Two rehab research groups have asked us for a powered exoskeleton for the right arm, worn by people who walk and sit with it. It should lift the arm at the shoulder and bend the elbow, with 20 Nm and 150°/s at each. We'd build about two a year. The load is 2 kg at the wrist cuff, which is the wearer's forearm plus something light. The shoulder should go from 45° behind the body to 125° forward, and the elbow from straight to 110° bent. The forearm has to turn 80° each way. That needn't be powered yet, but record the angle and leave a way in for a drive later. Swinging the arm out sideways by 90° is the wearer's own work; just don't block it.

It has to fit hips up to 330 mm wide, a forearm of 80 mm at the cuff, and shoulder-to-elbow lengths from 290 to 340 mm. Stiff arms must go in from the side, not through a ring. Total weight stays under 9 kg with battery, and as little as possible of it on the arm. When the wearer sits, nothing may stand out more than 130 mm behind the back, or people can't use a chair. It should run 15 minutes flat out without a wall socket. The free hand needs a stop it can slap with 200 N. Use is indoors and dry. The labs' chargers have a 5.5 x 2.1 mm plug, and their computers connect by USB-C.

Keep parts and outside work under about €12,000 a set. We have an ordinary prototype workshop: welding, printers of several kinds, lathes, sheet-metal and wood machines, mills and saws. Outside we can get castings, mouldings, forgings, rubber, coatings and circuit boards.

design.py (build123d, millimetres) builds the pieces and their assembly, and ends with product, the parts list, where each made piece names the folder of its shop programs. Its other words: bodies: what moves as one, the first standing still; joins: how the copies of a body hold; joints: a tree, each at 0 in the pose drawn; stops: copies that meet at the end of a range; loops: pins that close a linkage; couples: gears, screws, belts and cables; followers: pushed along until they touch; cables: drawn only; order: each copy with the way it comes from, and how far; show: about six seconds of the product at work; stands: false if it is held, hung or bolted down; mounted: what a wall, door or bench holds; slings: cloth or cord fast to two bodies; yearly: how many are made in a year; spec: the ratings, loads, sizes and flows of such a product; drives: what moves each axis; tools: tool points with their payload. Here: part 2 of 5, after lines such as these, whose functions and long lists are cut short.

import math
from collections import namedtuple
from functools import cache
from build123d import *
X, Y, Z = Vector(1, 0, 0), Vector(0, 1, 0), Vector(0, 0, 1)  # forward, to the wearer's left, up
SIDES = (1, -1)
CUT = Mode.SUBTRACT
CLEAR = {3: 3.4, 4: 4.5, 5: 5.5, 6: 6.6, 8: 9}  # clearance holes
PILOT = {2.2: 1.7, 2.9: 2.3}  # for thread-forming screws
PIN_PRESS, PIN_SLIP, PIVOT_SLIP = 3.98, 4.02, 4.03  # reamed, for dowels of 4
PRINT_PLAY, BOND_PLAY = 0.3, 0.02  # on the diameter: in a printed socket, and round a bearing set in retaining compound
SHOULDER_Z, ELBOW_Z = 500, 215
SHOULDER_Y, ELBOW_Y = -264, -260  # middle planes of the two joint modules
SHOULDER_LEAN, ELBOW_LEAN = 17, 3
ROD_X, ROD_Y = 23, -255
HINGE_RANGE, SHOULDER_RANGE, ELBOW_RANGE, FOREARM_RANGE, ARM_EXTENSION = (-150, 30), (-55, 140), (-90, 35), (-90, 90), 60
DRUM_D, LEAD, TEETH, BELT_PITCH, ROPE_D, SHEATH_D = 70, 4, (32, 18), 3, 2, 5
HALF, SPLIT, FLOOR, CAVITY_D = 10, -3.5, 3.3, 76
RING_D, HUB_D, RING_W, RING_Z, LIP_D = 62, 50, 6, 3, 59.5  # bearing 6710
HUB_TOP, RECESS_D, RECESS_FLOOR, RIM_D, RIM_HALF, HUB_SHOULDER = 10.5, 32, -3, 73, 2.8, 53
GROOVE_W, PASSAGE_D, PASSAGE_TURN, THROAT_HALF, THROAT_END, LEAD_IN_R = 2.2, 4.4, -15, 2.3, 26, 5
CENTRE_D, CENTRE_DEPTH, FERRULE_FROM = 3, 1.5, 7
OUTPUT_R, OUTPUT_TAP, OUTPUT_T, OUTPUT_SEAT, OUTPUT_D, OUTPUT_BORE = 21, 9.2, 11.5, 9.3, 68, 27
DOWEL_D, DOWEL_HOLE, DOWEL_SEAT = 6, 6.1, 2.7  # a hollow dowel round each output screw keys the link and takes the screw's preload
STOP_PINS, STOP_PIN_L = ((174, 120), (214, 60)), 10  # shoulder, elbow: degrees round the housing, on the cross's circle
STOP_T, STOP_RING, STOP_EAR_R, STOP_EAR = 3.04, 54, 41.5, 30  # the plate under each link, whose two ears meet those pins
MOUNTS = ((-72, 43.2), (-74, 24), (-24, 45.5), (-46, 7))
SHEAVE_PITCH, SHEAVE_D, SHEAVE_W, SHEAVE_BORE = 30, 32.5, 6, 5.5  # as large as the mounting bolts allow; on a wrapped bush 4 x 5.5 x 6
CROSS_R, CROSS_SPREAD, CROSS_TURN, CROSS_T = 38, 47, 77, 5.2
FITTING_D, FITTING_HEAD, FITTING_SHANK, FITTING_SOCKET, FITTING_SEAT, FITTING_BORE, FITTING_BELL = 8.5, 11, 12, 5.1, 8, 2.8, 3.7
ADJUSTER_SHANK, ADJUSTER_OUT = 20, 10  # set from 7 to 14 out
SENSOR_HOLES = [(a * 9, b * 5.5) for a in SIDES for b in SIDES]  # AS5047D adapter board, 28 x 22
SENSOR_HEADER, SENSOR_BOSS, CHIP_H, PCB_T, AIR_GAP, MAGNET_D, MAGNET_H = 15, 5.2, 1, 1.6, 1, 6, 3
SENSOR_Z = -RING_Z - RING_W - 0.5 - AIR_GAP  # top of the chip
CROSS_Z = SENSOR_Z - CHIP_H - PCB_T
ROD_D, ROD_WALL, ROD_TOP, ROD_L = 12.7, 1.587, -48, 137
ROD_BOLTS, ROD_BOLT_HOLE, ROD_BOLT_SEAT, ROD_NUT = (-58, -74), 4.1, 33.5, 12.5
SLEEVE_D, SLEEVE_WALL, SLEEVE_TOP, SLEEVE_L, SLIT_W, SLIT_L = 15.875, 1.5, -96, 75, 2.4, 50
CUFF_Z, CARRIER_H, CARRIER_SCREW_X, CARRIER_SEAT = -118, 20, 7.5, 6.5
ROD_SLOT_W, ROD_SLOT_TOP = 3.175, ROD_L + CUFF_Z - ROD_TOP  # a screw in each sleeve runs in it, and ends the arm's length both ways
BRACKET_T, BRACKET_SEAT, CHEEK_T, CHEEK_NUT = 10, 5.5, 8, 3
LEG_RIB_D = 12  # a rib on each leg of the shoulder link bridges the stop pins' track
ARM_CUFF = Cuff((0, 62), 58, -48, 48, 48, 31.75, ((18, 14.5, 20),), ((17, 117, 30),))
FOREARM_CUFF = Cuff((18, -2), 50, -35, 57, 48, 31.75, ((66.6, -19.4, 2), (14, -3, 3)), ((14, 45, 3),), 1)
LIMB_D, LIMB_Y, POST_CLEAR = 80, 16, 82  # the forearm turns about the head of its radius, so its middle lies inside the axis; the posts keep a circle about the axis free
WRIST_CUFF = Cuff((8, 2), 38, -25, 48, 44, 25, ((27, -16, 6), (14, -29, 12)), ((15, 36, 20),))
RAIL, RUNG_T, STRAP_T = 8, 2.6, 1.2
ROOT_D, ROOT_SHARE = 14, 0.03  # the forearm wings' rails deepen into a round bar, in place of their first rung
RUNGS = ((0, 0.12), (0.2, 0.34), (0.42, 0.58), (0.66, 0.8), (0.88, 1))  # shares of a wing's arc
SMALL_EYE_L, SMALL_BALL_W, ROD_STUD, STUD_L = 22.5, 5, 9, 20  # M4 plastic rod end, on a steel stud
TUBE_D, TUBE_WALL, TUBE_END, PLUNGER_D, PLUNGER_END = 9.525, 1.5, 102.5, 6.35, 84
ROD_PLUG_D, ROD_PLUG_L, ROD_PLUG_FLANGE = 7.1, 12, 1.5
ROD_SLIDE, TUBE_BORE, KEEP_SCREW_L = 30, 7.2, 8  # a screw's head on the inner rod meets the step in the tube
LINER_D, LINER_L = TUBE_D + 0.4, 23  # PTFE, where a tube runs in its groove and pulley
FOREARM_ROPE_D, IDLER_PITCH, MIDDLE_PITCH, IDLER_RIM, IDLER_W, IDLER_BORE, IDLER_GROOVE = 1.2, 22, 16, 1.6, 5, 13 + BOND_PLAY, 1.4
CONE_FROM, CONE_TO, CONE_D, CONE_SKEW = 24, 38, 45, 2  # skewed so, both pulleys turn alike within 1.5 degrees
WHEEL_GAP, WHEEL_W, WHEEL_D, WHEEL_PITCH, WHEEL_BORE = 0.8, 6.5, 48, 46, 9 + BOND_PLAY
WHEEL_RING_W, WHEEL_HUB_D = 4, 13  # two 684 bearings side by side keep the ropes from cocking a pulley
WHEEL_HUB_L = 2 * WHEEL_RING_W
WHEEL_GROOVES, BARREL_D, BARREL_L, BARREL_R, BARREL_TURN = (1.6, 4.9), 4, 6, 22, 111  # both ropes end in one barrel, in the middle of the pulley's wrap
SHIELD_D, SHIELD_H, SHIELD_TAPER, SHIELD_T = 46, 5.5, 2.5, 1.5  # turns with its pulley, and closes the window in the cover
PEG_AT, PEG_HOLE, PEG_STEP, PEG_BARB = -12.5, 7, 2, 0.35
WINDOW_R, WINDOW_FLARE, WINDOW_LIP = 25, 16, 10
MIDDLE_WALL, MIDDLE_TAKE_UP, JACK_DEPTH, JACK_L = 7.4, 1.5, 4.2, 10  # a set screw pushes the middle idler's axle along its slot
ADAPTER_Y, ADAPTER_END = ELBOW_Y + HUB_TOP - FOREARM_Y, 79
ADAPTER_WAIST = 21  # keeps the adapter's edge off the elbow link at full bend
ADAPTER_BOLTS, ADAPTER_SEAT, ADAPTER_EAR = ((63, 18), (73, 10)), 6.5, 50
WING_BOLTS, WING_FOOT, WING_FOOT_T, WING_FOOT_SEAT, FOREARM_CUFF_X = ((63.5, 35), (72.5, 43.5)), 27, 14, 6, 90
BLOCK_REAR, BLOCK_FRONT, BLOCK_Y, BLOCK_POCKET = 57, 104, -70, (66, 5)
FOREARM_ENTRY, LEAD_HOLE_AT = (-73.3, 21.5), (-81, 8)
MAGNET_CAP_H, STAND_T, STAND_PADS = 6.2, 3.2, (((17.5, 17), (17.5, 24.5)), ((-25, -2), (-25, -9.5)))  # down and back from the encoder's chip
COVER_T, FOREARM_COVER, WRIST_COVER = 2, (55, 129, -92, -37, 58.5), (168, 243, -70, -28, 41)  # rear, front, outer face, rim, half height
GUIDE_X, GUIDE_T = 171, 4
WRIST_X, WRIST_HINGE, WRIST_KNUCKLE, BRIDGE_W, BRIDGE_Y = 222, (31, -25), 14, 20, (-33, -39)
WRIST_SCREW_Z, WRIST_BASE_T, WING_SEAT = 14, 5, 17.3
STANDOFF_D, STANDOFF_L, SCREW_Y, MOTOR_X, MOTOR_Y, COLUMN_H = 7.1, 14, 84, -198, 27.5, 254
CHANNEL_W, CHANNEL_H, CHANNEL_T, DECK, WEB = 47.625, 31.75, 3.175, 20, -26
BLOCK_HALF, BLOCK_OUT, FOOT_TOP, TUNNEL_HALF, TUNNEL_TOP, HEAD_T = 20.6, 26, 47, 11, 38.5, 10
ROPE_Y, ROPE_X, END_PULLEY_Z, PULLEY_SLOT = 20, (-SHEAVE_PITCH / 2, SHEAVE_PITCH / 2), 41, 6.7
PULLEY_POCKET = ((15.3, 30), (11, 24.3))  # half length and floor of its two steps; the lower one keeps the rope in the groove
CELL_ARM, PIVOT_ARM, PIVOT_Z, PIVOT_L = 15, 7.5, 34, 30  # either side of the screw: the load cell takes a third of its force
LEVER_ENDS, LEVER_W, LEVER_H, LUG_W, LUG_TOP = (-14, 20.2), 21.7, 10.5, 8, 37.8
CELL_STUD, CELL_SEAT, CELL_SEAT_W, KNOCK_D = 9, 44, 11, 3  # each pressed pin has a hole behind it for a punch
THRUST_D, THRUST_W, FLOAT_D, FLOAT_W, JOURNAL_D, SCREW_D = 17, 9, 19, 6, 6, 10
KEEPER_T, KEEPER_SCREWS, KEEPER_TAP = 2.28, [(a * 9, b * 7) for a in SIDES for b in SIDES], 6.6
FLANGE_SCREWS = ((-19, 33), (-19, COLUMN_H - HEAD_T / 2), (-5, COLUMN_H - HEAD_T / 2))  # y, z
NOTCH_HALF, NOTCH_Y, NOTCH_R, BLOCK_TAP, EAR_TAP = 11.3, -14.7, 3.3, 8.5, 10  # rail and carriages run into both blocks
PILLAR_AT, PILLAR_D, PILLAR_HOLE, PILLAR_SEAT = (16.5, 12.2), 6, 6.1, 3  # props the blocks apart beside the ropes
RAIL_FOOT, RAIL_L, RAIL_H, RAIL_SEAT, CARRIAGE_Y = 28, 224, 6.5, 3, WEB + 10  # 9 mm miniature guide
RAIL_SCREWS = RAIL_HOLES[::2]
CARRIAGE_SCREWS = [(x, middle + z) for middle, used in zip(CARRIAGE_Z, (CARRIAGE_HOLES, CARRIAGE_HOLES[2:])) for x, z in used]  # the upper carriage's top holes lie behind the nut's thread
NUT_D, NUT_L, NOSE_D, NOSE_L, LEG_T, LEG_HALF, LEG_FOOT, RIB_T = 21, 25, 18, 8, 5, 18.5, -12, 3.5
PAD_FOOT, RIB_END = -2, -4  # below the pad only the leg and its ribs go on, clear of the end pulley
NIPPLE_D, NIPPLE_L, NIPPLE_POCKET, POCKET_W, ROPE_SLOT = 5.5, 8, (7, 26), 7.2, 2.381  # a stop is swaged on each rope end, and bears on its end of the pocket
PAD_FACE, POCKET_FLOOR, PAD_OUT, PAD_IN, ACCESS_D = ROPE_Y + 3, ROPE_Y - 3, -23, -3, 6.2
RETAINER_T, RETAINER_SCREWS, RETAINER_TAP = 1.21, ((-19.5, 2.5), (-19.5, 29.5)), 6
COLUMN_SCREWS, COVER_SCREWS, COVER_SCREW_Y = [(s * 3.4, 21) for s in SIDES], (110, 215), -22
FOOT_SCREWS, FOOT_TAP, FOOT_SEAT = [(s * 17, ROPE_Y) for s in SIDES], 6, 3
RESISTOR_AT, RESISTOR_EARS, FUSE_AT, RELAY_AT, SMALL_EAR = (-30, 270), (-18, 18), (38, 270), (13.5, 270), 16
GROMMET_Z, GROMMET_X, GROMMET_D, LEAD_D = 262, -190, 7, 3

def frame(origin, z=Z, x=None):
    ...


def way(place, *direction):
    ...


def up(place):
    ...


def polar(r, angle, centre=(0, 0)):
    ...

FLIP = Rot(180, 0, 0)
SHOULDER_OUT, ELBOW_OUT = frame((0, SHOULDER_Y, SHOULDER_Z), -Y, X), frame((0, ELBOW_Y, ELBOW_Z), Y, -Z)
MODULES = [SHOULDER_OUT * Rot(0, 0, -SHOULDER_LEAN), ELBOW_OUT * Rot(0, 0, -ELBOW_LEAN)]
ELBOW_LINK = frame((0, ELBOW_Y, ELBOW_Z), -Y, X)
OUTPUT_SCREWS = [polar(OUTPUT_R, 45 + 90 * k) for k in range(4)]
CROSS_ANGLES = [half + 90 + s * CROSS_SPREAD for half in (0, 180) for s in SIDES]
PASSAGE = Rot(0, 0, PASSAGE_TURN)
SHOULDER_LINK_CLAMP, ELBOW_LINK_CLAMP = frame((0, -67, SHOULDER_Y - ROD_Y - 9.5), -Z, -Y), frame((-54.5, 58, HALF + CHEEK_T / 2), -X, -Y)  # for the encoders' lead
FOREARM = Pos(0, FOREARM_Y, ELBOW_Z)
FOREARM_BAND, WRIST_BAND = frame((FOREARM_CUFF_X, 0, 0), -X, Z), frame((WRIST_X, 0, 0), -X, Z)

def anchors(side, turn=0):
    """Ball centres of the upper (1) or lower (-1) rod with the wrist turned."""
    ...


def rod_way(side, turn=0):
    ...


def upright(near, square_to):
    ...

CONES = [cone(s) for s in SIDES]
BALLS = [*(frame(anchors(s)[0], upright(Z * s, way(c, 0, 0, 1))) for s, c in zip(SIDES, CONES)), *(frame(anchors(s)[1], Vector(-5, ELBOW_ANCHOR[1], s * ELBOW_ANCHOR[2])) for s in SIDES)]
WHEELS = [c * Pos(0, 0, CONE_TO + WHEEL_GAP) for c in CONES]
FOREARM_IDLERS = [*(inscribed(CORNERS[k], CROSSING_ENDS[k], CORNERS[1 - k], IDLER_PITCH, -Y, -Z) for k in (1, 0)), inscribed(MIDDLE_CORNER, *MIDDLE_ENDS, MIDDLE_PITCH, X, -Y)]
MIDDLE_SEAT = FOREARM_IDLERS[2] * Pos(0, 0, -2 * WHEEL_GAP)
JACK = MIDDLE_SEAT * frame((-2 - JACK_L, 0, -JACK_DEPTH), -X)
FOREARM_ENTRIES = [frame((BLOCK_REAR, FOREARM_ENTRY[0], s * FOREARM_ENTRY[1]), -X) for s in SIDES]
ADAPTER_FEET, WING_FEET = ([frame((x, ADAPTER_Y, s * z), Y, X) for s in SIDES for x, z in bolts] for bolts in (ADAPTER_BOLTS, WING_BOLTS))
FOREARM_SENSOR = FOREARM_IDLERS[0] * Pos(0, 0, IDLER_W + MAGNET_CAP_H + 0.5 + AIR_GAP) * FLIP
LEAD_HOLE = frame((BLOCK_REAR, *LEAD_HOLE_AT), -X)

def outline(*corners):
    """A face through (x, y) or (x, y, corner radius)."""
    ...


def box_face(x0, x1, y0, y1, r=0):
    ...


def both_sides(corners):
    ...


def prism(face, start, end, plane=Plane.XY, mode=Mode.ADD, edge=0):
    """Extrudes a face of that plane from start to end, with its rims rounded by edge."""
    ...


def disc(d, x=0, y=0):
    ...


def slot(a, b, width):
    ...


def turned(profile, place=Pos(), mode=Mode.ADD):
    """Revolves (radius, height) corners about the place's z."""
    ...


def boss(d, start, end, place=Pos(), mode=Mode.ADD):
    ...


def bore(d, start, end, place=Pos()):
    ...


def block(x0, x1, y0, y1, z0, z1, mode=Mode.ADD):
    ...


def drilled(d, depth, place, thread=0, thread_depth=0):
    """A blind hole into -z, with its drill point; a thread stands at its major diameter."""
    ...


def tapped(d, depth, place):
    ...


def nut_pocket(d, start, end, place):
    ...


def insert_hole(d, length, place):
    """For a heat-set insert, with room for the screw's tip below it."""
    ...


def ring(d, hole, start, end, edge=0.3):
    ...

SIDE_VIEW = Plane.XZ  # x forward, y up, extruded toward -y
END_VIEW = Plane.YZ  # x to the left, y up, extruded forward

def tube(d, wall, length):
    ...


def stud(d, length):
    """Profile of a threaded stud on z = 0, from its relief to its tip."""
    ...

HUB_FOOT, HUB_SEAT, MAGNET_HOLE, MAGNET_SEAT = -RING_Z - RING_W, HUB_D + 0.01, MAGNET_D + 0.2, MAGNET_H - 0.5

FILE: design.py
def lead_in():
    """The notch in the pulley's rim over whose round cheeks both runs leave the groove for the passage."""
    root = (DRUM_D - ROPE_D) / 2
    turn = math.asin((THROAT_HALF + LEAD_IN_R) / (root - LEAD_IN_R))
    on_tangent = lambda x: (x, (x * math.sin(turn) - root) / math.cos(turn))
    return outline(*both_sides([(THROAT_HALF, -THROAT_END, 2), (*on_tangent(THROAT_HALF), LEAD_IN_R), (*on_tangent(13), 2), (17, -42)])).moved(PASSAGE)


def rope_groove(root, rim, width, z):
    """Round at its floor, so that the rope keeps its shape."""
    r = width / 2
    turned([(root, z - r, r), (rim + 1, z - r), (rim + 1, z + r), (root, z + r, r)], mode=CUT)


def make_joint_pulley():
    hub, shoulder, rim, root = HUB_SEAT / 2, HUB_SHOULDER / 2, RIM_D / 2, (DRUM_D - ROPE_D) / 2
    with BuildPart() as pulley:
        turned([(0, HUB_FOOT), (hub - 0.5, HUB_FOOT), (hub, HUB_FOOT + 0.5), (hub, -RING_Z), (shoulder, -RING_Z), (shoulder, -RIM_HALF), (rim, -RIM_HALF),
                (rim, RIM_HALF), (shoulder, RIM_HALF), (shoulder, RING_Z), (hub, RING_Z), (hub, HUB_TOP - 0.5), (hub - 0.5, HUB_TOP),
                (RECESS_D / 2 + 0.5, HUB_TOP), (RECESS_D / 2, HUB_TOP - 0.5), (RECESS_D / 2, RECESS_FLOOR), (0, RECESS_FLOOR)])
        rope_groove(root, rim, GROOVE_W, 0)
        prism(lead_in(), -RING_Z - 0.3, RING_Z, mode=CUT)
        drilled(CENTRE_D, CENTRE_DEPTH, Pos(0, 0, RECESS_FLOOR))
        bore(MAGNET_HOLE, HUB_FOOT, HUB_FOOT + MAGNET_SEAT)
        for x, y in OUTPUT_SCREWS:
            bore(DOWEL_HOLE, HUB_TOP - DOWEL_SEAT, HUB_TOP, Pos(x, y))
            tapped(4, OUTPUT_TAP, Pos(x, y, HUB_TOP - DOWEL_SEAT))
        bore(PASSAGE_D, RECESS_D / 2 - 1, rim, PASSAGE * frame((0, 0, 0), -Y))  # both runs pass here, and one ferrule on their ends keeps them in the recess
    return pulley.part


def rope_wheel(d, root, groove, hole, width):
    with BuildPart() as wheel:
        ring(d, hole, 0, width)
        rope_groove(root / 2, d / 2, groove, width / 2)
    return wheel.part


IDLER_SIZES, MIDDLE_SIZES = ((pitch + IDLER_RIM, pitch - FOREARM_ROPE_D, IDLER_GROOVE, IDLER_BORE, IDLER_W) for pitch in (IDLER_PITCH, MIDDLE_PITCH))
SHEAVE_SIZES = (SHEAVE_D, SHEAVE_PITCH - ROPE_D, GROOVE_W, SHEAVE_BORE, SHEAVE_W)


def make_idler():
    return rope_wheel(*IDLER_SIZES)


def make_middle_idler():
    return rope_wheel(*MIDDLE_SIZES)


def make_sheave():  # bears up to twice the rope's pull, so it runs on a plain bush
    return rope_wheel(*SHEAVE_SIZES)


def sheath_end(shank):
    r, seat = FITTING_D / 2, FITTING_HEAD - FITTING_SEAT
    with BuildPart() as fitting:
        turned([(0, FITTING_HEAD), (r - 0.5, FITTING_HEAD), (r, FITTING_HEAD - 0.5), (r, 0), *((x, -z) for x, z in stud(6, shank)), (0, -shank)])
        bore(FITTING_SOCKET, seat, FITTING_HEAD)
        bore(FITTING_BORE, -shank, seat)
        turned([(0, -shank), (FITTING_BELL / 2, -shank), (0, FITTING_BELL / 2 / math.tan(math.radians(30)) - shank)], mode=CUT)
    return fitting.part


def make_sheath_fitting():
    return sheath_end(FITTING_SHANK)


def make_sheath_adjuster():  # its head is knurled
    return sheath_end(ADJUSTER_SHANK)


def sensor_seat(place):
    """Bosses, pilot holes and a window for the header, in a plate behind an encoder board."""
    back = -CHIP_H - PCB_T
    for x, y in SENSOR_HOLES:
        boss(4.8, back, back - SENSOR_BOSS + 0.3, place * Pos(x, y))
        bore(PILOT[2.2], back, back - SENSOR_BOSS, place * Pos(x, y))
    prism(box_face(-11, 11, SENSOR_HEADER - 3.3, SENSOR_HEADER + 3.3), back, back - SENSOR_BOSS, Plane(place), CUT)


def make_encoder_cross():
    ends = [polar(CROSS_R, a) for a in CROSS_ANGLES]
    with BuildPart() as cross:
        with BuildSketch(Plane.XY.offset(CROSS_Z)) as arms:
            for end, opposite in zip(ends[:2], ends[2:]):
                add(slot(end, opposite, 12))
            add(box_face(-16, 16, -17, 21.5))
            fillet([v for v in arms.vertices() if math.hypot(v.X, v.Y) < 30], 4)
        extrude(amount=-CROSS_T)
        fillet(cross.edges().group_by(Axis.Z)[0], 1)
        for x, y in ends:
            boss(10, CROSS_Z, -HALF, Pos(x, y))
            bore(CLEAR[3], CROSS_Z - CROSS_T, -HALF, Pos(x, y))
        bore(25, CROSS_Z - CROSS_T, CROSS_Z - CROSS_T + 0.3, Pos(0, -1.5))
        sensor_seat(Pos(0, 0, SENSOR_Z))
    return cross.part


def stop_seats(k):
    """Where the two pins stand, in degrees round the link, when the shoulder (0) or the elbow (1) is at the ends of its range."""
    lean, (back, forth) = ((SHOULDER_LEAN, SHOULDER_RANGE), (ELBOW_LEAN, (-ELBOW_RANGE[1], -ELBOW_RANGE[0])))[k]
    return STOP_PINS[k][0] - lean - back, STOP_PINS[k][1] - lean - forth


@cache
def stop_outline(k, play=0):
    """A ring with two ears; the pins sink 1 into their flanks."""
    sink, wider = math.degrees(1 / CROSS_R), math.degrees(play / (STOP_RING / 2))
    with BuildSketch() as plan:
        Circle(STOP_RING / 2 + play)
        for s, seat in zip(SIDES, stop_seats(k)):
            add(outline((0, 0), polar(2 * CROSS_R, seat + s * (sink - wider)), polar(2 * CROSS_R, seat + s * (STOP_EAR + wider))))
        Circle(STOP_EAR_R + play, mode=Mode.INTERSECT)
    return plan.sketch.face()


@cache
def stop_flat(k):
    with BuildSketch() as flat:
        add(stop_outline(k))
        Circle(RECESS_D / 2 + 0.1, mode=CUT)
        with Locations(*OUTPUT_SCREWS):
            Circle(DOWEL_D / 2 + 0.1, mode=CUT)
        with Locations(*(polar(CROSS_R, seat) for seat in stop_seats(k))):
            Circle(2, mode=CUT)
    return flat.sketch.face()


def stop_plate(k):
    """Ends a joint's travel metal on metal: 20 Nm puts 530 N on a pin, the stalled motor 1,300 N."""
    with BuildPart() as plate:
        extrude(stop_flat(k), STOP_T, dir=Z)
    return plate.part


def make_shoulder_stop():
    return stop_plate(0)


def make_elbow_stop():
    return stop_plate(1)


def output_flange(k, place=Pos()):
    """Seat for the stop plate, track for its pins, pilot, bore and screw seats of a link on the joint pulley."""
    r, seat, top = (RECESS_D - PRINT_PLAY) / 2, HUB_TOP + STOP_T, HUB_TOP + OUTPUT_T
    prism(stop_outline(k, PRINT_PLAY), HUB_TOP - 1, seat, Plane(place), CUT)
    turned([(CROSS_R - 2.8, HUB_TOP - 1), (STOP_EAR_R + 0.6, HUB_TOP - 1), (STOP_EAR_R + 0.6, seat + 0.4), (CROSS_R - 2.8, seat + 0.4)], place, CUT)
    turned([(0, HUB_TOP - 3), (r - 0.6, HUB_TOP - 3), (r, HUB_TOP - 2.4), (r, seat), (0, seat)], place)
    turned([(0, HUB_TOP - 3), (OUTPUT_BORE / 2, HUB_TOP - 3), (OUTPUT_BORE / 2, top - 1), (OUTPUT_BORE / 2 + 1, top), (OUTPUT_BORE / 2 + 1, top + 3), (0, top + 3)], place, CUT)
    for x, y in OUTPUT_SCREWS:
        bore(DOWEL_HOLE, HUB_TOP, top, place * Pos(x, y))
        bore(8.6, HUB_TOP + OUTPUT_SEAT, top + 3, place * Pos(x, y))


# Upper arm
def rib(points, d):
    """A round rib through points, with ball ends."""
    path = Edge.make_spline([Vector(p) for p in points])
    add(Solid.sweep(Face(Wire.make_circle(d / 2, Plane(path @ 0, z_dir=path % 0))), path))
    for end in (0, 1):
        add(Solid.make_sphere(d / 2 + 0.15).moved(frame(path @ end, path % end)))


def make_shoulder_link():
    r, top, rods, low = OUTPUT_D / 2, HUB_TOP + OUTPUT_T, SHOULDER_Y - ROD_Y, -87
    flank = Plane(origin=(0, 0, 0), x_dir=Y, z_dir=X)
    with BuildPart() as link:
        prism(outline((r, r, r), (-r, r, r), (-r, -50, 60), (-r + 4, -72, 7), (r - 4, -72, 7), (r, -50, 60)), HUB_TOP, top, edge=3.5)
        prism(outline((17, -68, 4), (17, -44, 20), (0, -24, 12), (-17, -44, 20), (-17, -68, 4)), 0, top, mode=CUT)
        block(-20, 20, -80, -60, 0, top, CUT)
        with BuildSketch(Plane.XY.offset(top), mode=Mode.PRIVATE) as ringed:
            Circle(r - 5)
            Circle(OUTPUT_BORE / 2 + 3.5, mode=CUT)
            for x, y in OUTPUT_SCREWS:
                add(slot((x / 2, y / 2), (2 * x, 2 * y), 13), mode=CUT)
            fillet(ringed.vertices(), 1.5)
        for pocket in ringed.sketch_local.faces():
            if pocket.center().Y > -10:
                prism(pocket, top - 5, top, mode=CUT)
        leg = outline((-53, top - 1), (-66, top - 1, 14), (low + 0.5, 5, 8), (low + 0.5, rods), (-60, rods), (-60, 6, 5), (-53, HUB_TOP + 1))
        for s in SIDES:
            prism(leg, s * 18, s * 30.5, flank, edge=0)
            rib([(s * 7, -23.5, top - 3.5), (s * 13, -28, top - 2.5), (s * 19, -34, top), (s * 24.5, -48, top - 0.5), (s * 24.5, -64, top - 4)], LEG_RIB_D)
        prism(slot((-79, 8), (-75, 12), 11), -26, 26, flank)
        waist = both_sides([(12, -9.5, 10), (ROD_X - 3, -12, 10), (ROD_X + 12, -12, 11), (ROD_X + 12, 12, 11), (ROD_X - 3, 12, 10), (12, 9.5, 10)])
        prism(outline(*waist), low, ROD_TOP, Plane(origin=(0, 0, rods), x_dir=X, z_dir=Y), edge=2)
        bore(102, -25, HUB_TOP - 0.1)
        output_flange(0)
        bore(PILOT[2.9], 0, -6.5, SHOULDER_LINK_CLAMP)
        for s in SIDES:
            socket = (ROD_D + PRINT_PLAY) / 2
            turned([(0, ROD_TOP + 4), (socket, ROD_TOP + 4), (socket, low + 0.6), (socket + 0.6, low), (0, low)], frame((s * ROD_X, 0, rods), Y), CUT)
            for y in ROD_BOLTS:
                place = frame((0, y, rods), X * s)
                bore(CLEAR[4], 6, ROD_BOLT_SEAT, place)
                bore(8.2, ROD_BOLT_SEAT, ROD_BOLT_SEAT + 4, place)
                block(s * (ROD_NUT - 3.5), s * ROD_NUT, y - 3.65, y + 3.65, rods - 13, rods + 10.5, CUT)
    return link.part


def make_arm_rod():
    with BuildPart() as rod:
        add(tube(ROD_D, ROD_WALL, ROD_L))
        for z in ROD_BOLTS:
            bore(ROD_BOLT_HOLE, -ROD_D, ROD_D, frame((0, 0, ROD_L + z - ROD_TOP), X))
        prism(slot((0, ROD_SLOT_TOP - ARM_EXTENSION), (0, ROD_SLOT_TOP), ROD_SLOT_W), 0, -ROD_D, SIDE_VIEW, CUT)
    return rod.part


SLEEVE_SEAT = frame((0, SLEEVE_D / 2, SLEEVE_L + CUFF_Z - SLEEVE_TOP), Y)


def make_arm_sleeve():
    with BuildPart() as sleeve:
        add(tube(SLEEVE_D, SLEEVE_WALL, SLEEVE_L))
        prism(slot((0, SLEEVE_L - SLIT_L), (0, SLEEVE_L + 5), SLIT_W), -SLEEVE_D, SLEEVE_D, END_VIEW, CUT)
        bore(3, 0, -SLEEVE_D / 2, SLEEVE_SEAT)
    return sleeve.part


def make_cuff_carrier():
    with BuildPart() as carrier:
        prism(outline(*both_sides([(10, -9.5, 12), (ROD_X - 4, -12.5, 10), (ROD_X + 12.5, -12.5, 12.5), (ROD_X + 12.5, 12.5, 12.5), (ROD_X - 4, 12.5, 10), (10, 9.5, 12)])), -CARRIER_H / 2, CARRIER_H / 2, edge=1)
        block(-ROD_X, ROD_X, -0.6, 0.6, -CARRIER_H, CARRIER_H, CUT)
        for s in SIDES:
            bore(SLEEVE_D, -CARRIER_H, CARRIER_H, Pos(s * ROD_X, 0))
            place = frame((s * CARRIER_SCREW_X, 0, 0), Y, X)
            bore(CLEAR[4], -12, 12, place)
            bore(9.4, CARRIER_SEAT, 13, place)
            nut_pocket(4, -CARRIER_SEAT, -13, place)
            bore(6.2, 0, 13, frame((s * ROD_X, 0, 0), Y))
    return carrier.part


def cuff_point(cuff, share, out=0):
    return polar(cuff.radius + out, cuff.start + share * (cuff.end - cuff.start), cuff.centre)


def cuff_arc(cuff, first, last, thick, root=0):
    """A stretch of a wing's arc with round ends; with root, it deepens to that at its first end."""
    middle, deeper = (first + last) / 2, max(root - thick, 0)
    half = {first: (thick + deeper) / 2, middle: (thick + deeper / 3) / 2, last: thick / 2}
    p = lambda share, side: Vector(*cuff_point(cuff, share, side * half[share]))
    tip = lambda share, s: p(share, 0) + Z.cross(p(share, 1) - p(share, 0)) * s
    arcs = ((p(first, 1), p(middle, 1), p(last, 1)), (p(last, 1), tip(last, 1), p(last, -1)), (p(last, -1), p(middle, -1), p(first, -1)), (p(first, -1), tip(first, -1), p(first, 1)))
    return Face(Wire([Edge.make_three_point_arc(*a) for a in arcs]))


def ladder(cuff, plane=Plane.XY, hinge=None):
    """Two rails and the rungs that the strap weaves through; with a hinge, necks that lead there, and without one a deep root."""
    edge, tip = cuff.width / 2, RUNG_T / 2 / (math.radians(cuff.end - cuff.start) * cuff.radius)
    for s in SIDES:
        prism(cuff_arc(cuff, 0, 1, RAIL) if hinge else cuff_arc(cuff, ROOT_SHARE, 1, RAIL, ROOT_D), s * (edge - RAIL), s * edge, plane, edge=3)
        if hinge:
            prism(slot(hinge, cuff_point(cuff, 0), RAIL - 0.6), s * (edge - RAIL + 0.3), s * (edge - 0.3), plane, edge=3)
    for first, last in RUNGS[cuff.first_rung:]:
        prism(cuff_arc(cuff, first + tip, last - tip, RUNG_T), RAIL / 2 - edge, edge - RAIL / 2, plane)


def make_arm_wing():
    edge = ARM_CUFF.width / 2
    blend = slot((ROD_X + 8.5, -5.5), cuff_point(ARM_CUFF, 0.22), RAIL + 0.6)  # each rail sweeps round the outside of its knuckle
    with BuildPart() as wing:
        ladder(ARM_CUFF, hinge=(ROD_X + 6, 6))
        for s in SIDES:
            prism(disc(27, ROD_X), s * (CARRIER_H / 2 + 0.3), s * (edge + 0.2), edge=1.5)
            prism(blend, s * (edge - RAIL + 0.15), s * (edge - 0.15), edge=3.5)
        bore(SLEEVE_D + 0.3, -ARM_CUFF.width, ARM_CUFF.width, Pos(ROD_X, 0))
    return wing.part


def strap(cuff):
    """Hook-and-loop strap, closed round the limb and woven through both wings."""
    lift, path = (RUNG_T + STRAP_T) / 2, list(reversed(cuff.root))
    for k, (first, last) in enumerate(RUNGS[cuff.first_rung:], cuff.first_rung):
        out = lift + 0.12 if k % 2 else -lift
        path += [(*cuff_point(cuff, first - 0.008, out), 1.2), (*cuff_point(cuff, (first + last) / 2, out), 20), (*cuff_point(cuff, last + 0.008, out), 1.2)]
    path = both_sides([*path, *cuff.tip])

    def beside(d):
        corners = []
        for k, (x, y, r) in enumerate(path):
            p = Vector(x, y)
            a, b = (p - Vector(*path[k - 1][:2])).normalized(), (Vector(*path[(k + 1) % len(path)][:2]) - p).normalized()
            q = p + (a + b).cross(Z) * (d / (1 + a.dot(b)))
            corners.append((q.X, q.Y, r + d * math.copysign(1, a.cross(b).Z)))
        return outline(*corners)

    with BuildPart() as band:
        prism(beside(STRAP_T / 2), -cuff.strap / 2, cuff.strap / 2)
        prism(beside(-STRAP_T / 2), -cuff.strap, cuff.strap, mode=CUT)
    return band.part


def make_forearm_strap():
    """Its ends are sewn to a band that closes round the limb, so that the limb hangs between the wings and touches neither"""
    half = FOREARM_CUFF.strap / 2
    with BuildPart() as band:
        add(strap(FOREARM_CUFF))
        boss(LIMB_D + 2 * STRAP_T, -half, half, Pos(0, LIMB_Y))
        bore(LIMB_D, -half, half, Pos(0, LIMB_Y))
    return band.part


def make_elbow_link():
    rods, top, out, crotch = ELBOW_Y - ROD_Y, 136, HALF + CHEEK_T, 96
    socket = SHOULDER_Z + SLEEVE_TOP - SLEEVE_L - ELBOW_Z
    plan = Plane(origin=(0, 0, 0), x_dir=X, z_dir=Y)  # its y points inward
    rows = ((crotch - 12, -33, -12, -out + 0.3, out - 0.3), (crotch + 1, -35, 8, -out + 0.6, out - 0.6), (108, -34, 22, -12.5, 16.5), (120, -31, 27, -6, 14.5), (top - 0.5, -28, 28, -3.5, 13.5))
    cheek = outline((-54.5, 89, 8), (-54.5, 14, 6.5), (-40.5, 14, 6.5), (-40.5, 35.5, 4), (-2, 38, 6), (-2, 51, 8), (-16, 73, 12), (-5, 89, 10), (2, 94), (-34, 102, 5))
    waist = both_sides([(8, -9, 14), (ROD_X - 2, -13.6, 6), (ROD_X + 6, -9, 3), (ROD_X + 6, 9, 3), (ROD_X - 2, 13.6, 6), (8, 9, 14)])  # blends the two sockets into each other
    with BuildPart() as link:
        add(Solid.make_loft([box_face(*row[1:], 6).moved(Location(plan.offset(row[0]))).outer_wire() for row in rows]))
        prism(outline(*waist).moved(Pos(0, -rods)), 116, top - 0.2, plan, edge=1.2)
        for s, low in ((1, 110), (-1, crotch + 2)):
            turned([(0, top), (13.5, top, 1.5), (13.5, low + 9, 14), (9.5, low, 1), (0, low)], frame((s * ROD_X, 0, rods), Y))
        for s in SIDES:
            prism(cheek, s * HALF, s * out, edge=1.2)
        prism(outline((-70, 0), (40, 0), (40, crotch), (-37, crotch), (-37, 130), (-70, 130)), -HALF, HALF, mode=CUT)
        prism(slot((-35.5, 56), (-34.5, 48), 12), -out, out, mode=CUT)
        for s in SIDES:
            r = (SLEEVE_D + PRINT_PLAY) / 2
            turned([(0, top), (r + 0.6, top), (r, top - 0.6), (r, socket), (ROD_D / 2 + 0.4, socket), (ROD_D / 2 + 0.4, crotch - 1), (0, crotch - 1)], frame((s * ROD_X, 0, rods), Y), CUT)
        for x, y in MOUNTS:
            place = ELBOW_LINK.inverse() * MODULES[1] * Pos(x, y)
            bore(CLEAR[4], -out, out, place)
            nut_pocket(4, HALF + CHEEK_NUT, out, place)
        bore(PILOT[2.9], 0, -6.5, ELBOW_LINK_CLAMP)
    return link.part


# Forearm module
def make_forearm_adapter():
    r = OUTPUT_D / 2
    crown, drop, ear = r * math.tan(math.radians(22.5)), r - ADAPTER_WAIST, BLOCK_REAR + 0.5
    ears = [(ear, -r), (ear, -ADAPTER_EAR, 8), (ADAPTER_END, -ADAPTER_EAR, 5), (ADAPTER_END, ADAPTER_EAR, 5), (ear, ADAPTER_EAR, 8)]
    waist = [(ear, r), (ear - drop, ADAPTER_WAIST, 12), (crown + drop, ADAPTER_WAIST, 8), (crown, r, r)]
    with BuildPart() as adapter:
        prism(outline((-r, -r, r), *ears, *waist, (-r, r, r)), -ADAPTER_Y, -ADAPTER_Y - OUTPUT_T, SIDE_VIEW, edge=1.5)
        output_flange(1, FOREARM.inverse() * ELBOW_OUT)
        for place in ADAPTER_FEET + WING_FEET:
            bore(CLEAR[4], 0, OUTPUT_T, place)
        for place in ADAPTER_FEET:
            bore(8.2, ADAPTER_SEAT, OUTPUT_T, place)
        for place in WING_FEET:
            nut_pocket(4, 0, OUTPUT_T - ADAPTER_SEAT, place)
    return adapter.part


def swept_rod(place, ways, d, start, end):
    """The room that a rod of diameter d needs as it swings about the place's origin through ways, between two heights of the place."""
    ways = [way(place.inverse(), *w) for w in ways]
    steps = [upright(ways[min(k + 1, len(ways) - 1)] - ways[max(k - 1, 0)], w) for k, w in enumerate(ways)]
    flank = lambda s: [(w.cross(t) * (s * d / 2), w) for w, t in zip(ways, steps)]
    tip = lambda k, s: [((ways[k].cross(steps[k]) * math.cos(a) + steps[k] * math.sin(a)) * (s * d / 2), ways[k]) for a in (math.pi * i / 6 for i in range(7))]
    sides = (flank(1), tip(-1, 1), flank(-1)[::-1], tip(0, -1))
    rims = [Wire([Edge.make_spline([p + w * ((z - p.Z) / w.Z) for p, w in side], parameters=list(range(len(side)))) for side in sides]) for z in (start, end)]
    add(Solid.make_loft(rims, ruled=True).moved(place), mode=CUT)


STAND_SCREWS = [p for pad in STAND_PADS for p in pad]
SWING = range(FOREARM_RANGE[0], FOREARM_RANGE[1] + 1, 15)


def ball_post(place, length):
    """Boss under a rod end's ball, slim at its tip so that the eye can tilt."""
    top = -SMALL_BALL_W / 2
    turned([(0, top), (3.6, top), (3.9, top - 2.2), (6.5, top - 4), (6.5, top - length), (0, top - length)], place)

def make_elbow_piece():
    (y, z), seats = FOREARM_ENTRY, FOREARM_IDLERS[:2]
    bed = frame((seats[0].position + seats[1].position) / 2, up(seats[0]) + up(seats[1]), upright(-Z, up(seats[0]) + up(seats[1])))
    with BuildPart() as piece:
        prism(outline((BLOCK_REAR, -31, 3), (ADAPTER_END + 1, -31, 3), (BLOCK_FRONT, -19, 3), (BLOCK_FRONT, 19, 3), (ADAPTER_END + 1, 31, 3), (BLOCK_REAR, 31, 3)), -ADAPTER_Y, -BLOCK_Y, SIDE_VIEW)
        prism(box_face(-35, 35, -13, 40, 10), -1.8, 15, Plane(bed), CUT)
        for place in seats:
            boss(9, -WHEEL_GAP, -4, place)
        for s, c, ball in zip(SIDES, CONES, BALLS):
            prism(box_face(y - 7, BLOCK_Y + 1, s * z - 7, s * z + 7, 3), BLOCK_REAR, BLOCK_REAR + 9, END_VIEW)
            turned([(0, CONE_FROM), (16.5, CONE_FROM, 1.5), (CONE_D / 2, CONE_TO - 3), (CONE_D / 2, CONE_TO), (0, CONE_TO)], c)
            ball_post(ball, 17)
            rib([(96, -61.5, s * 37), (84, -66.5, s * 42), (71, -67.5, s * 39.5), (63, -66, s * 28.5)], 4)  # guard loop beside the rod end
        block(BLOCK_REAR - 5, BLOCK_REAR, -90, 0, -60, 60, CUT)
        for pad in STAND_PADS:
            prism(slot(*pad, 7.5), STAND_T - CHIP_H, 17, Plane(FOREARM_SENSOR))
        for s, c, ball in zip(SIDES, CONES, BALLS):
            bore(WHEEL_D + 2, CONE_TO, CONE_TO + 25, c)
            swept_rod(c, [rod_way(s, turn) for turn in SWING], LINER_D + 0.4, 8, CONE_TO + 1)
            insert_hole(4, 6, ball * Pos(0, 0, -SMALL_BALL_W / 2))
        prism(box_face(-25, 15, -10.5, 10.5), 0, 15, Plane(MIDDLE_SEAT), CUT)
        prism(slot((-MIDDLE_TAKE_UP, 0), (12, 0), CLEAR[4]), 0, -MIDDLE_WALL, Plane(MIDDLE_SEAT), CUT)
        prism(box_face(-4.2 - MIDDLE_TAKE_UP, 12, -3.65, 3.65), -MIDDLE_WALL, -MIDDLE_WALL - 5, Plane(MIDDLE_SEAT), CUT)
        bore(8, 0, 5, JACK)
        insert_hole(4, 6, JACK)
        bore(4.4, -6, -JACK_L, JACK)
        for place in WHEELS + seats:
            insert_hole(4, 6, place * Pos(0, 0, -WHEEL_GAP))
        for place in ADAPTER_FEET:
            insert_hole(4, 6, place)
        for place in FOREARM_ENTRIES:
            insert_hole(6, 8, place)
        bore(9, 0, -4, frame((BLOCK_POCKET[0], BLOCK_Y, BLOCK_POCKET[1]), -Y))
        for a, b in STAND_SCREWS:
            bore(PILOT[2.9], STAND_T - CHIP_H, 9.5, FOREARM_SENSOR * Pos(a, b))
    return piece.part


def rod_slot(width, out=0):
    """Where a rod passes its pulley; out lengthens the slot toward the rim."""
    base = CONE_TO + WHEEL_GAP
    spread = [math.radians(rod_way(1, turn).get_angle(up(CONES[0]))) for turn in SWING]
    middle, give = (min(spread) + max(spread)) / 2, (max(spread) - min(spread)) / 2 * (base + WHEEL_W) + 0.1
    prism(slot((-give, 0), (give + out, 0), width), 30, 65, Plane(Pos(0, 0, -base) * Rot(0, math.degrees(middle), 0)), CUT)


def make_rod_pulley():
    with BuildPart() as pulley:
        boss(WHEEL_D, 0, WHEEL_W)
        boss(WHEEL_HUB_D, WHEEL_W, WHEEL_HUB_L)
        bore(WHEEL_BORE, 0, WHEEL_HUB_L)
        for z in WHEEL_GROOVES:
            rope_groove((WHEEL_PITCH - FOREARM_ROPE_D) / 2, WHEEL_D / 2, IDLER_GROOVE, z)
        rod_slot(LINER_D + PRINT_PLAY)
        bore(PEG_HOLE, 0, WHEEL_W, Pos(PEG_AT, 0))
        bore(PEG_HOLE + 1.4, 0, PEG_STEP, Pos(PEG_AT, 0))
        for s in SIDES:  # a keyhole for the barrel; the upper pulley uses one, the lower the other
            keyhole = Rot(0, 0, s * BARREL_TURN) * Pos(BARREL_R, 0)
            bore(BARREL_D + PRINT_PLAY, 0, WHEEL_W, keyhole)
            prism(box_face(0, BARREL_D, -1.3, 1.3), 0, WHEEL_W, Plane(keyhole), CUT)
    return pulley.part


def make_pulley_shield():
    r, top, peg, barb = SHIELD_D / 2, WHEEL_W + SHIELD_H, (PEG_HOLE - PRINT_PLAY) / 2, PEG_HOLE / 2 + PEG_BARB
    under, catch = top - SHIELD_T, PEG_STEP - 0.1
    with BuildPart() as shield:
        turned([(0, top), (r - SHIELD_TAPER, top, 1.5), (r, WHEEL_W), (r - SHIELD_T, WHEEL_W), (r - SHIELD_TAPER - SHIELD_T / 2, under), (0, under)])
        turned([(peg - 1, under), (peg, under), (peg, catch), (barb, catch), (barb, catch - 0.4), (peg - 0.1, 0.2), (peg - 1, 0.2)], Pos(PEG_AT, 0))  # a split peg snaps into the pulley
        block(PEG_AT - 1.5, PEG_AT + 1.5, -barb - 1, barb + 1, 0, under, CUT)
        rod_slot(LINER_D + 2 * PRINT_PLAY, 10)
    return shield.part


TUBE_START, ROD_SPAN = SMALL_EYE_L + ROD_PLUG_FLANGE, (anchors(1)[1] - anchors(1)[0]).length
TUBE_STEP = round(ROD_SPAN + ROD_SLIDE - PLUNGER_END - TUBE_START, 1)


# The forearm's band takes the elbow's 20 Nm. The wrist's wings are held only by their elastic strap, about 3 N/mm at the limb, so the rods get some 35 N of it at most.
# The 2 kg payload bends a rod with 2.6 Nm at its rod end, and those 35 N with 4.6. The rod end's collar is screwed tight on the plug and takes half, which leaves 760 MPa in a stud that yields at 1,080
def make_rod_tube():
    with BuildPart() as piece:
        add(tube(TUBE_D, TUBE_WALL, TUBE_END - TUBE_START))
        drilled(TUBE_BORE, TUBE_STEP, FLIP)
    return piece.part


def make_rod_plug():  # is bonded into a tube, and takes the rod end's stud
    r, end = ROD_PLUG_D / 2, -ROD_PLUG_FLANGE - ROD_PLUG_L
    with BuildPart() as plug:
        turned([(2, end), (r - 0.5, end), (r, end + 0.5), (r, -ROD_PLUG_FLANGE), (TUBE_D / 2, -ROD_PLUG_FLANGE), (TUBE_D / 2, 0), (2, 0)])
    return plug.part


INNER_TAPS = (STUD_L - ROD_STUD + 1.2, KEEP_SCREW_L + 1.2)


def make_inner_rod():
    r = PLUNGER_D / 2
    with BuildPart() as rod:
        turned([(0, SMALL_EYE_L), (r - 0.3, SMALL_EYE_L), (r, SMALL_EYE_L + 0.3), (r, PLUNGER_END - 0.3), (r - 0.3, PLUNGER_END), (0, PLUNGER_END)])
        for depth, place in zip(INNER_TAPS, (Pos(0, 0, SMALL_EYE_L) * FLIP, Pos(0, 0, PLUNGER_END))):
            tapped(4, depth, place)
    return rod.part


def make_magnet_cap():
    seat, hole = MAGNET_CAP_H - MAGNET_SEAT, (MAGNET_D + PRINT_PLAY) / 2
    with BuildPart() as cap:
        turned([(6.7, 0), (9, 0), (9, 1.5), (5, seat + 0.5), (5, MAGNET_CAP_H), (hole, MAGNET_CAP_H), (hole, seat), (0, seat), (0, 2.6), (4.5, 2.6), (6.7, 1)])
    return cap.part


def make_encoder_stand():
    plan = outline((13, -10, 2), (13, 3, 6), (22.5, 15, 4), (22.5, 29, 3), (12.5, 29, 3), (12.5, 10.5, 1), (-14, 10.5, 4), (-30, 1, 4), (-30, -14, 4), (-19, -14, 4), (-13, -10, 4))
    with BuildPart() as stand:
        prism(plan, -CHIP_H, STAND_T - CHIP_H)
        bore(12, -CHIP_H, STAND_T)
        for x, y in SENSOR_HOLES:
            boss(4.8, -CHIP_H, SENSOR_BOSS - CHIP_H, Pos(x, y))
            bore(PILOT[2.2], -CHIP_H, SENSOR_BOSS - CHIP_H, Pos(x, y))
        for x, y in STAND_SCREWS:
            bore(CLEAR[3], -CHIP_H, STAND_T, Pos(x, y))
    return stand.part


@cache
def make_upper_wing():
    """Alone it can hand the elbow's 20 Nm to the forearm's band: those 222 N stress post, gusset and rails with up to 30 MPa, and pull a bolt with 630 N."""
    foot, (z, y) = ADAPTER_Y + OUTPUT_T, cuff_point(FOREARM_CUFF, ROOT_SHARE)
    rear, front = (FOREARM_CUFF_X - s * (FOREARM_CUFF.width - RAIL) / 2 for s in SIDES)
    post = outline((BLOCK_REAR + 0.5, WING_FOOT, 3), (ADAPTER_END, WING_FOOT, 3), (ADAPTER_END, z - 11, 8), (FOREARM_CUFF_X + 2, z + 2, 2.5), (rear - 5, z + 2, 4), (BLOCK_REAR + 0.5, z - 14, 12))
    with BuildPart() as wing:
        ladder(FOREARM_CUFF, Plane(FOREARM_BAND))
        prism(disc(ROOT_D - 0.6, y, z), rear, front, END_VIEW)
        prism(post, -foot, -foot - WING_FOOT_T, SIDE_VIEW, edge=1.5)
        prism(outline((foot + WING_FOOT_T - 1, 40), (-6, 62, 2), (-8, 68), (y, z)), rear - RAIL / 2 + 1, rear + RAIL / 2 - 1, END_VIEW)
        bore(POST_CLEAR, BLOCK_REAR, FOREARM_CUFF_X, frame((0, 0, 0), X))
        bore(WHEEL_D + 2, -1, WHEEL_W + 1, WHEELS[0])
        for place in WING_FEET[:2]:
            bore(CLEAR[4], OUTPUT_T, OUTPUT_T + WING_FOOT_T, place)
            bore(8.2, OUTPUT_T + WING_FOOT_SEAT, OUTPUT_T + 40, place)
    return wing.part


def make_lower_wing():
    return mirror(make_upper_wing(), Plane.XY)


def shell(sizes, corner, edge, wall, open_rear=False):
    """A cover's outer body, or with wall the room inside it."""
    rear, front, face, rim, half = sizes
    rear, front, face, half = rear + wall - 20 * open_rear, front - wall, face + wall, half - wall
    section = outline((rim + 30, -half), (rim + 30, half), (face, half, corner - wall), (face, -half, corner - wall))
    body = Solid.extrude(section.moved(Location(END_VIEW.offset(rear))), X * (front - rear))
    for x, r in zip((rear, front), edge):
        body = body.fillet(max(r - wall, 0.5), [e for e in body.edges() if abs(e.center().X - x) < 0.01 and e.center().Y < rim + 29 and e.bounding_box().size.X < 0.01])
    return body


def make_forearm_cover():
    rear, front, face, rim, half = FOREARM_COVER
    start = CONE_TO + WHEEL_GAP + WHEEL_W
    funnel = lambda r: [(0, start), (r, start), (r + 50 * math.tan(math.radians(WINDOW_FLARE)), start + 50), (0, start + 50)]
    with BuildPart() as cover:
        for c in CONES:
            turned(funnel(WINDOW_R + COVER_T), c)
        add(shell(FOREARM_COVER, 22, (5, 7), COVER_T / 2), mode=Mode.INTERSECT)
        block(rear, front - WINDOW_LIP, face, 0, -half, half, CUT)
        add(shell(FOREARM_COVER, 22, (5, 7), 0) - shell(FOREARM_COVER, 22, (5, 7), COVER_T))
        for c in CONES:
            turned(funnel(WINDOW_R), c, CUT)
        block(rear - 1, front + 1, rim, rim + 40, -half - 1, half + 1, CUT)
        block(rear - 1, rear + 8, ADAPTER_Y - 0.4, rim, -OUTPUT_D / 2 - 0.5, OUTPUT_D / 2 + 0.5, CUT)
        for place in FOREARM_ENTRIES:
            bore(6.4, -1, COVER_T + 1, place)
        bore(LEAD_D + 1, -1, COVER_T + 1, LEAD_HOLE)  # for the encoder lead
    return cover.part


def make_wrist_piece():
    base, top = BRIDGE_Y[1], BRIDGE_Y[1] - WRIST_BASE_T
    shield = [(-20.5, 22, 3), (-20.5, 35, 8), (-40, 39, 14), (-59, 27, 16), (-58, 5, 10)]
    with BuildPart() as piece:
        prism(outline(*shield, *((y, -z, r) for y, z, r in reversed(shield)), (-35, -11, 14), (-35, 11, 14)), GUIDE_X, GUIDE_X + GUIDE_T, END_VIEW, edge=1.2)
        prism(outline((208, -22, 4), (WRIST_X + 10, -22, 6), (WRIST_X + 10, 22, 6), (208, 22, 4)), -base, -top, SIDE_VIEW)
        prism(outline((193, -26, 6), (208.5, -26, 2), (208.5, 26, 2), (193, 26, 6), (199, 0, 12)), 34.5, -base + 0.2, SIDE_VIEW)
        prism(box_face(206, 211.5, -20, 20), 35, -top - 0.5, SIDE_VIEW)
        for s, ball in zip(SIDES, BALLS[2:]):
            bore(18, -5.5, 6, ball)
            ball_post(ball, 8.2)
            rib([(GUIDE_X + 3.5, -55.5, s * 24), (188, -59, s * 12), (203, -55, s * 5.5), (213, top - 0.5, s * 4)], 5.5)
            rib([(GUIDE_X + 3.5, -38, s * 35.6), (185, -37.5, s * 34), (196, -34.8, s * 25.5)], 4.5)
        for s, ball in zip(SIDES, BALLS[2:]):
            elbow, wrist = anchors(s)
            swept_rod(frame(wrist, -X, Y), [(elbow.rotate(Axis.X, -turn) - wrist).normalized() for turn in SWING], PLUNGER_D + 0.6, wrist.X - GUIDE_X - GUIDE_T - 0.5, wrist.X - GUIDE_X + 1)
            insert_hole(4, 6, ball * Pos(0, 0, -SMALL_BALL_W / 2))
            bore(CLEAR[4], -base, -top, frame((WRIST_X, 0, s * WRIST_SCREW_Z), -Y))
    return piece.part


def make_wrist_bridge():
    (z, y), (inner, outer) = WRIST_HINGE, BRIDGE_Y
    rear, front = WRIST_X - BRIDGE_W / 2, WRIST_X + BRIDGE_W / 2
    arch = [(y + 2, z - 3), (y - 4, z + 4), (outer, z - 7, 5)]
    with BuildPart() as bridge:
        prism(outline(*arch, *((a, -b, *r) for a, b, *r in reversed(arch)), (inner + 0.5, -14, 20), (inner + 0.5, 14, 20)), rear, front, END_VIEW)
        for s in SIDES:
            place = frame((0, y, s * z), X)
            boss(WRIST_KNUCKLE, rear, front, place)
            bore(4 + PRINT_PLAY, rear, front, place)
            bore(CLEAR[4], 0, -outer, frame((WRIST_X, 0, s * WRIST_SCREW_Z), -Y))
            bore(8.2, 0, -inner + 2, frame((WRIST_X, 0, s * WRIST_SCREW_Z), -Y))
    return bridge.part


def make_wrist_wing():
    edge, hinge = WRIST_CUFF.width / 2, Pos(*WRIST_HINGE)
    with BuildPart() as wing:
        ladder(WRIST_CUFF, hinge=WRIST_HINGE)
        for s in SIDES:
            prism(disc(WRIST_KNUCKLE, *WRIST_HINGE), s * (BRIDGE_W / 2 + 0.3), s * (edge + 0.2), edge=1.5)
        bore(4 + PRINT_PLAY, -edge - 1, edge + 1, hinge)
        for s in SIDES:
            nut_pocket(4, s * WING_SEAT, s * (edge + 1), hinge)
    return wing.part


def make_wrist_cover():
    rear, front, face, rim, half = WRIST_COVER
    seat = BRIDGE_Y[1] - WRIST_BASE_T
    with BuildPart() as cover:
        add(shell(WRIST_COVER, 21, (3, 16), 0))
        add(shell(WRIST_COVER, 21, (3, 16), COVER_T, True), mode=CUT)
        for s in SIDES:
            boss(10, -seat, -face - 1, frame((WRIST_X, 0, s * WRIST_SCREW_Z), -Y))
            insert_hole(4, 6, frame((WRIST_X, seat, s * WRIST_SCREW_Z), Y))
            prism(slot((WRIST_HINGE[1] - 0.5, s * (WRIST_HINGE[0] + 0.5)), (WRIST_HINGE[1] + 2, s * (WRIST_HINGE[0] + 12)), WRIST_KNUCKLE + 2.5), WRIST_X - WRIST_CUFF.width / 2 - 1.5, front + 1, END_VIEW, CUT)
        block(rear - 1, front + 1, rim, rim + 40, -half - 1, half + 1, CUT)
        bore(71, WRIST_X, front + 1, frame((0, 0, 0), X))
    return cover.part


# Back unit
WEB_OUT, COUNTERSINK_D = WEB - CHANNEL_T, 9.2


def countersunk(place):
    turned([(0, 0), (COUNTERSINK_D / 2, 0), (CLEAR[4] / 2, (CLEAR[4] - COUNTERSINK_D) / 2), (CLEAR[4] / 2, -CHANNEL_T), (0, -CHANNEL_T)], place, CUT)


FLANGE_SEATS = [frame((s * CHANNEL_W / 2, y, z), X * s) for s in SIDES for y, z in FLANGE_SCREWS]
RAIL_SEATS = [frame((0, WEB_OUT, z), -Y) for z in RAIL_SCREWS]
HOOD_SEATS = [frame((s * CHANNEL_W / 2, COVER_SCREW_Y, z), X * s) for s in SIDES for z in COVER_SCREWS]


def make_actuator_channel():
    half, tip = CHANNEL_W / 2, WEB_OUT + CHANNEL_H
    with BuildPart() as channel:
        prism(outline(*both_sides([(half, WEB_OUT), (half, tip), (half - CHANNEL_T, tip), (half - CHANNEL_T, WEB)])), DECK, COLUMN_H)
        for place in FLANGE_SEATS:
            countersunk(place)
        for place in HOOD_SEATS + RAIL_SEATS:
            bore(3, 0, -CHANNEL_T, place)
    return channel.part


def block_taps(low, high, ears=True):
    """Where the channel's screws enter the block that lies between two heights: beside the rail, or further out."""
    return [frame((s * BLOCK_HALF, y, z), X * s) for s in SIDES for y, z in FLANGE_SCREWS if low < z < high and (y < NOTCH_Y) == ears]


def notch():
    return box_face(-NOTCH_HALF, NOTCH_HALF, WEB - 8, NOTCH_Y, NOTCH_R)


def rail_way(low, high):
    """A block's notch for the guide, and the threads through the ears beside it."""
    prism(notch(), low, high, mode=CUT)
    for place in block_taps(low, high):
        bore(4, 0, -EAR_TAP, place)


BLOCK_PLAN = ((-BLOCK_HALF, WEB, 1), (BLOCK_HALF, WEB, 1), (BLOCK_HALF, BLOCK_OUT, 2), (-BLOCK_HALF, BLOCK_OUT, 2))
END_PIN_L, SCREW_PASSAGE, FLOAT_SEAT, FLOAT_RELIEF, LEVER_LIP = 14, 12, FLOAT_D + BOND_PLAY, (16, 1.5), 14.5
PIVOT, END_PIN = frame((-PIVOT_ARM, NOTCH_Y, PIVOT_Z), -Y), frame((0, BLOCK_OUT, END_PULLEY_Z), Y)
PIVOT_DEPTH = ROPE_Y - PULLEY_SLOT / 2 - NOTCH_Y
KNOCK_OUTS = [(frame((-PIVOT_ARM, BLOCK_OUT, PIVOT_Z), Y), BLOCK_OUT - ROPE_Y), (frame((0, NOTCH_Y, END_PULLEY_Z), -Y), BLOCK_OUT - END_PIN_L - NOTCH_Y)]
FOOT_TAPS = [frame((x, y, DECK), -Z) for x, y in FOOT_SCREWS]


def pulley_slot(half):
    return slot((-half, ROPE_Y), (half, ROPE_Y), PULLEY_SLOT)


def lever_plan():
    return box_face(*LEVER_ENDS, -LEVER_W / 2, LEVER_W / 2, 2)


def cell_seat():
    return slot((CELL_ARM, 0), (BLOCK_HALF + CELL_SEAT_W / 2, 0), CELL_SEAT_W)


def make_foot_block():
    with BuildPart() as foot:
        prism(outline(*BLOCK_PLAN), DECK, FOOT_TOP)
        block(-BLOCK_HALF, BLOCK_HALF, -TUNNEL_HALF, TUNNEL_HALF, DECK, TUNNEL_TOP, CUT)
        for half, floor in PULLEY_POCKET:
            prism(pulley_slot(half), floor, FOOT_TOP, mode=CUT)
        bore(SCREW_PASSAGE, TUNNEL_TOP, FOOT_TOP)
        bore(CLEAR[3], TUNNEL_TOP, FOOT_TOP, Pos(CELL_ARM, 0))
        prism(cell_seat(), CELL_SEAT, FOOT_TOP, mode=CUT)
        bore(PIN_PRESS, 1, -PIVOT_DEPTH, PIVOT)
        drilled(3.8, END_PIN_L + 0.6, END_PIN, PIN_PRESS, END_PIN_L)
        for place, depth in KNOCK_OUTS:
            bore(KNOCK_D, 0, -depth, place)
        rail_way(DECK, FOOT_TOP)
        bore(PILLAR_HOLE, FOOT_TOP - PILLAR_SEAT, FOOT_TOP, Pos(*PILLAR_AT))
        for place in FOOT_TAPS:
            tapped(3, FOOT_TAP, place)
    return foot.part


def make_head_block():
    low, r = COLUMN_H - HEAD_T, FLOAT_SEAT / 2
    with BuildPart() as head:
        prism(outline(*BLOCK_PLAN), low, COLUMN_H)
        turned([(0, low), (r + 0.3, low), (r, low + 0.3), (r, low + FLOAT_W), (0, low + FLOAT_W)], mode=CUT)
        bore(FLOAT_RELIEF[0], low, low + FLOAT_W + FLOAT_RELIEF[1])
        for x in ROPE_X:
            bore(6, low, COLUMN_H, Pos(x, ROPE_Y))
        for x, y in COLUMN_SCREWS:
            bore(3, low, COLUMN_H, Pos(x, y))
        rail_way(low, COLUMN_H)
        bore(PILLAR_HOLE, low, low + PILLAR_SEAT, Pos(*PILLAR_AT))
        for place in block_taps(low, COLUMN_H, False):
            tapped(4, BLOCK_TAP, place)
    return head.part


def make_sensing_lever():  # the 500 N cell sees 420 N at the nut's greatest pull and 690 N from a stalled motor, within its safe 750
    top = DECK + LEVER_H
    with BuildPart() as lever:
        prism(lever_plan(), DECK, top)
        block(-PIVOT_ARM - LUG_W / 2, -PIVOT_ARM + LUG_W / 2, -LEVER_W / 2, LEVER_W / 2, top, LUG_TOP)
        turned([(0, DECK), (THRUST_D / 2 + 0.3, DECK), (THRUST_D / 2, DECK + 0.3), (THRUST_D / 2, DECK + THRUST_W), (LEVER_LIP / 2, DECK + THRUST_W), (LEVER_LIP / 2, LUG_TOP), (0, LUG_TOP)], mode=CUT)
        bore(3, DECK, top, Pos(CELL_ARM, 0))
        for x, y in KEEPER_SCREWS:
            tapped(3, KEEPER_TAP, Pos(x, y, DECK) * FLIP)
        bore(PIVOT_SLIP, -LEVER_W, LEVER_W, frame((-PIVOT_ARM, 0, PIVOT_Z), Y))
    return lever.part


@cache
def keeper_flat():
    (x, y), half = KEEPER_SCREWS[0], LEVER_W / 2
    with BuildSketch() as flat:
        RectangleRounded(2 * (x + half - y), LEVER_W, 3)
        Circle(7.3, mode=CUT)
        with Locations(*KEEPER_SCREWS):
            Circle(CLEAR[3] / 2, mode=CUT)
    return flat.sketch.face()


def make_bearing_keeper():
    with BuildPart() as keeper:
        extrude(keeper_flat(), KEEPER_T)
    return keeper.part


PAD_BACK = NUT_D / 2 + 0.7
FIXTURE_PLAN = ((-LEG_HALF, CARRIAGE_Y, 1), (LEG_HALF, CARRIAGE_Y, 1), (LEG_HALF, 2, 3), (PAD_IN, PAD_FACE), (PAD_OUT, PAD_FACE, 0.5), (PAD_OUT, 9, 2), (-LEG_HALF, 4, 7))
NUT_ROOM = ((RIB_T - LEG_HALF, CARRIAGE_Y + LEG_T, 4.9), (LEG_HALF - RIB_T, CARRIAGE_Y + LEG_T, 4.9), (LEG_HALF - RIB_T, 32), (PAD_IN, 32), (PAD_IN, PAD_BACK), (RIB_T - LEG_HALF, PAD_BACK, 4.9))
PAD = frame((0, PAD_FACE, 0), -Y, X)  # y up the screw, z into the pad
RETAINER_TAPS = [PAD * Pos(x, z) * FLIP for x, z in RETAINER_SCREWS]
ACCESS_HOLES = [frame((x, PAD_FACE, z), Y) for x, z in CARRIAGE_SCREWS if x < 0 and z > PAD_FOOT]
NIPPLES = [frame((ROPE_X[0], ROPE_Y, z), Z * s) for z, s in zip(reversed(NIPPLE_POCKET), SIDES)]  # z along the rope's pull


def nipple_pocket():
    return box_face(ROPE_X[0] - POCKET_W / 2, ROPE_X[0] + POCKET_W / 2, *NIPPLE_POCKET, 1.25)


def make_cable_fixture():  # a ribbed channel round the nut, which hands the rope's 31 Nm to the carriages at under 40 MPa; a stop bears on it with 130 MPa at most
    top, x = NUT_L + NOSE_L, ROPE_X[0]
    with BuildPart() as fixture:
        prism(outline(*FIXTURE_PLAN), LEG_FOOT, top)
        prism(outline(*NUT_ROOM), LEG_FOOT, NUT_L, mode=CUT)
        block(PAD_OUT, LEG_HALF, RIB_END, PAD_FACE, LEG_FOOT, PAD_FOOT, CUT)
        bore(NOSE_D, NUT_L, top)  # M18 x 1, for the ball nut's nose
        block(x - ROPE_SLOT / 2, x + ROPE_SLOT / 2, ROPE_Y - ROPE_SLOT / 2, PAD_FACE, PAD_FOOT, top, CUT)
        prism(nipple_pocket(), 0, PAD_FACE - POCKET_FLOOR, Plane(PAD), CUT)
        for place in RETAINER_TAPS:
            tapped(3, RETAINER_TAP, place)
        for place in ACCESS_HOLES:
            bore(ACCESS_D, 0, PAD_BACK - PAD_FACE - 1, place)
        for x, z in CARRIAGE_SCREWS:
            bore(CLEAR[3], 0, LEG_T, frame((x, CARRIAGE_Y, z), Y))
    return fixture.part


@cache
def retainer_flat():
    with BuildSketch() as flat:
        add(box_face(PAD_OUT, ROPE_X[0] + POCKET_W / 2, PAD_FOOT + 0.5, NUT_L + NOSE_L, 1.5))
        with Locations(*RETAINER_SCREWS):
            Circle(CLEAR[3] / 2, mode=CUT)
    return flat.sketch.face()


def make_rope_retainer():  # keeps both stops in their pocket while a rope is slack, and carries none of its pull
    with BuildPart() as plate:
        extrude(retainer_flat(), RETAINER_T)
    return plate.part


EAR_SCREWS = [*((RESISTOR_AT[0] + a, RESISTOR_AT[1]) for a in RESISTOR_EARS), (FUSE_AT[0] + SMALL_EAR, FUSE_AT[1]), (RELAY_AT[0] - SMALL_EAR, RELAY_AT[1])]
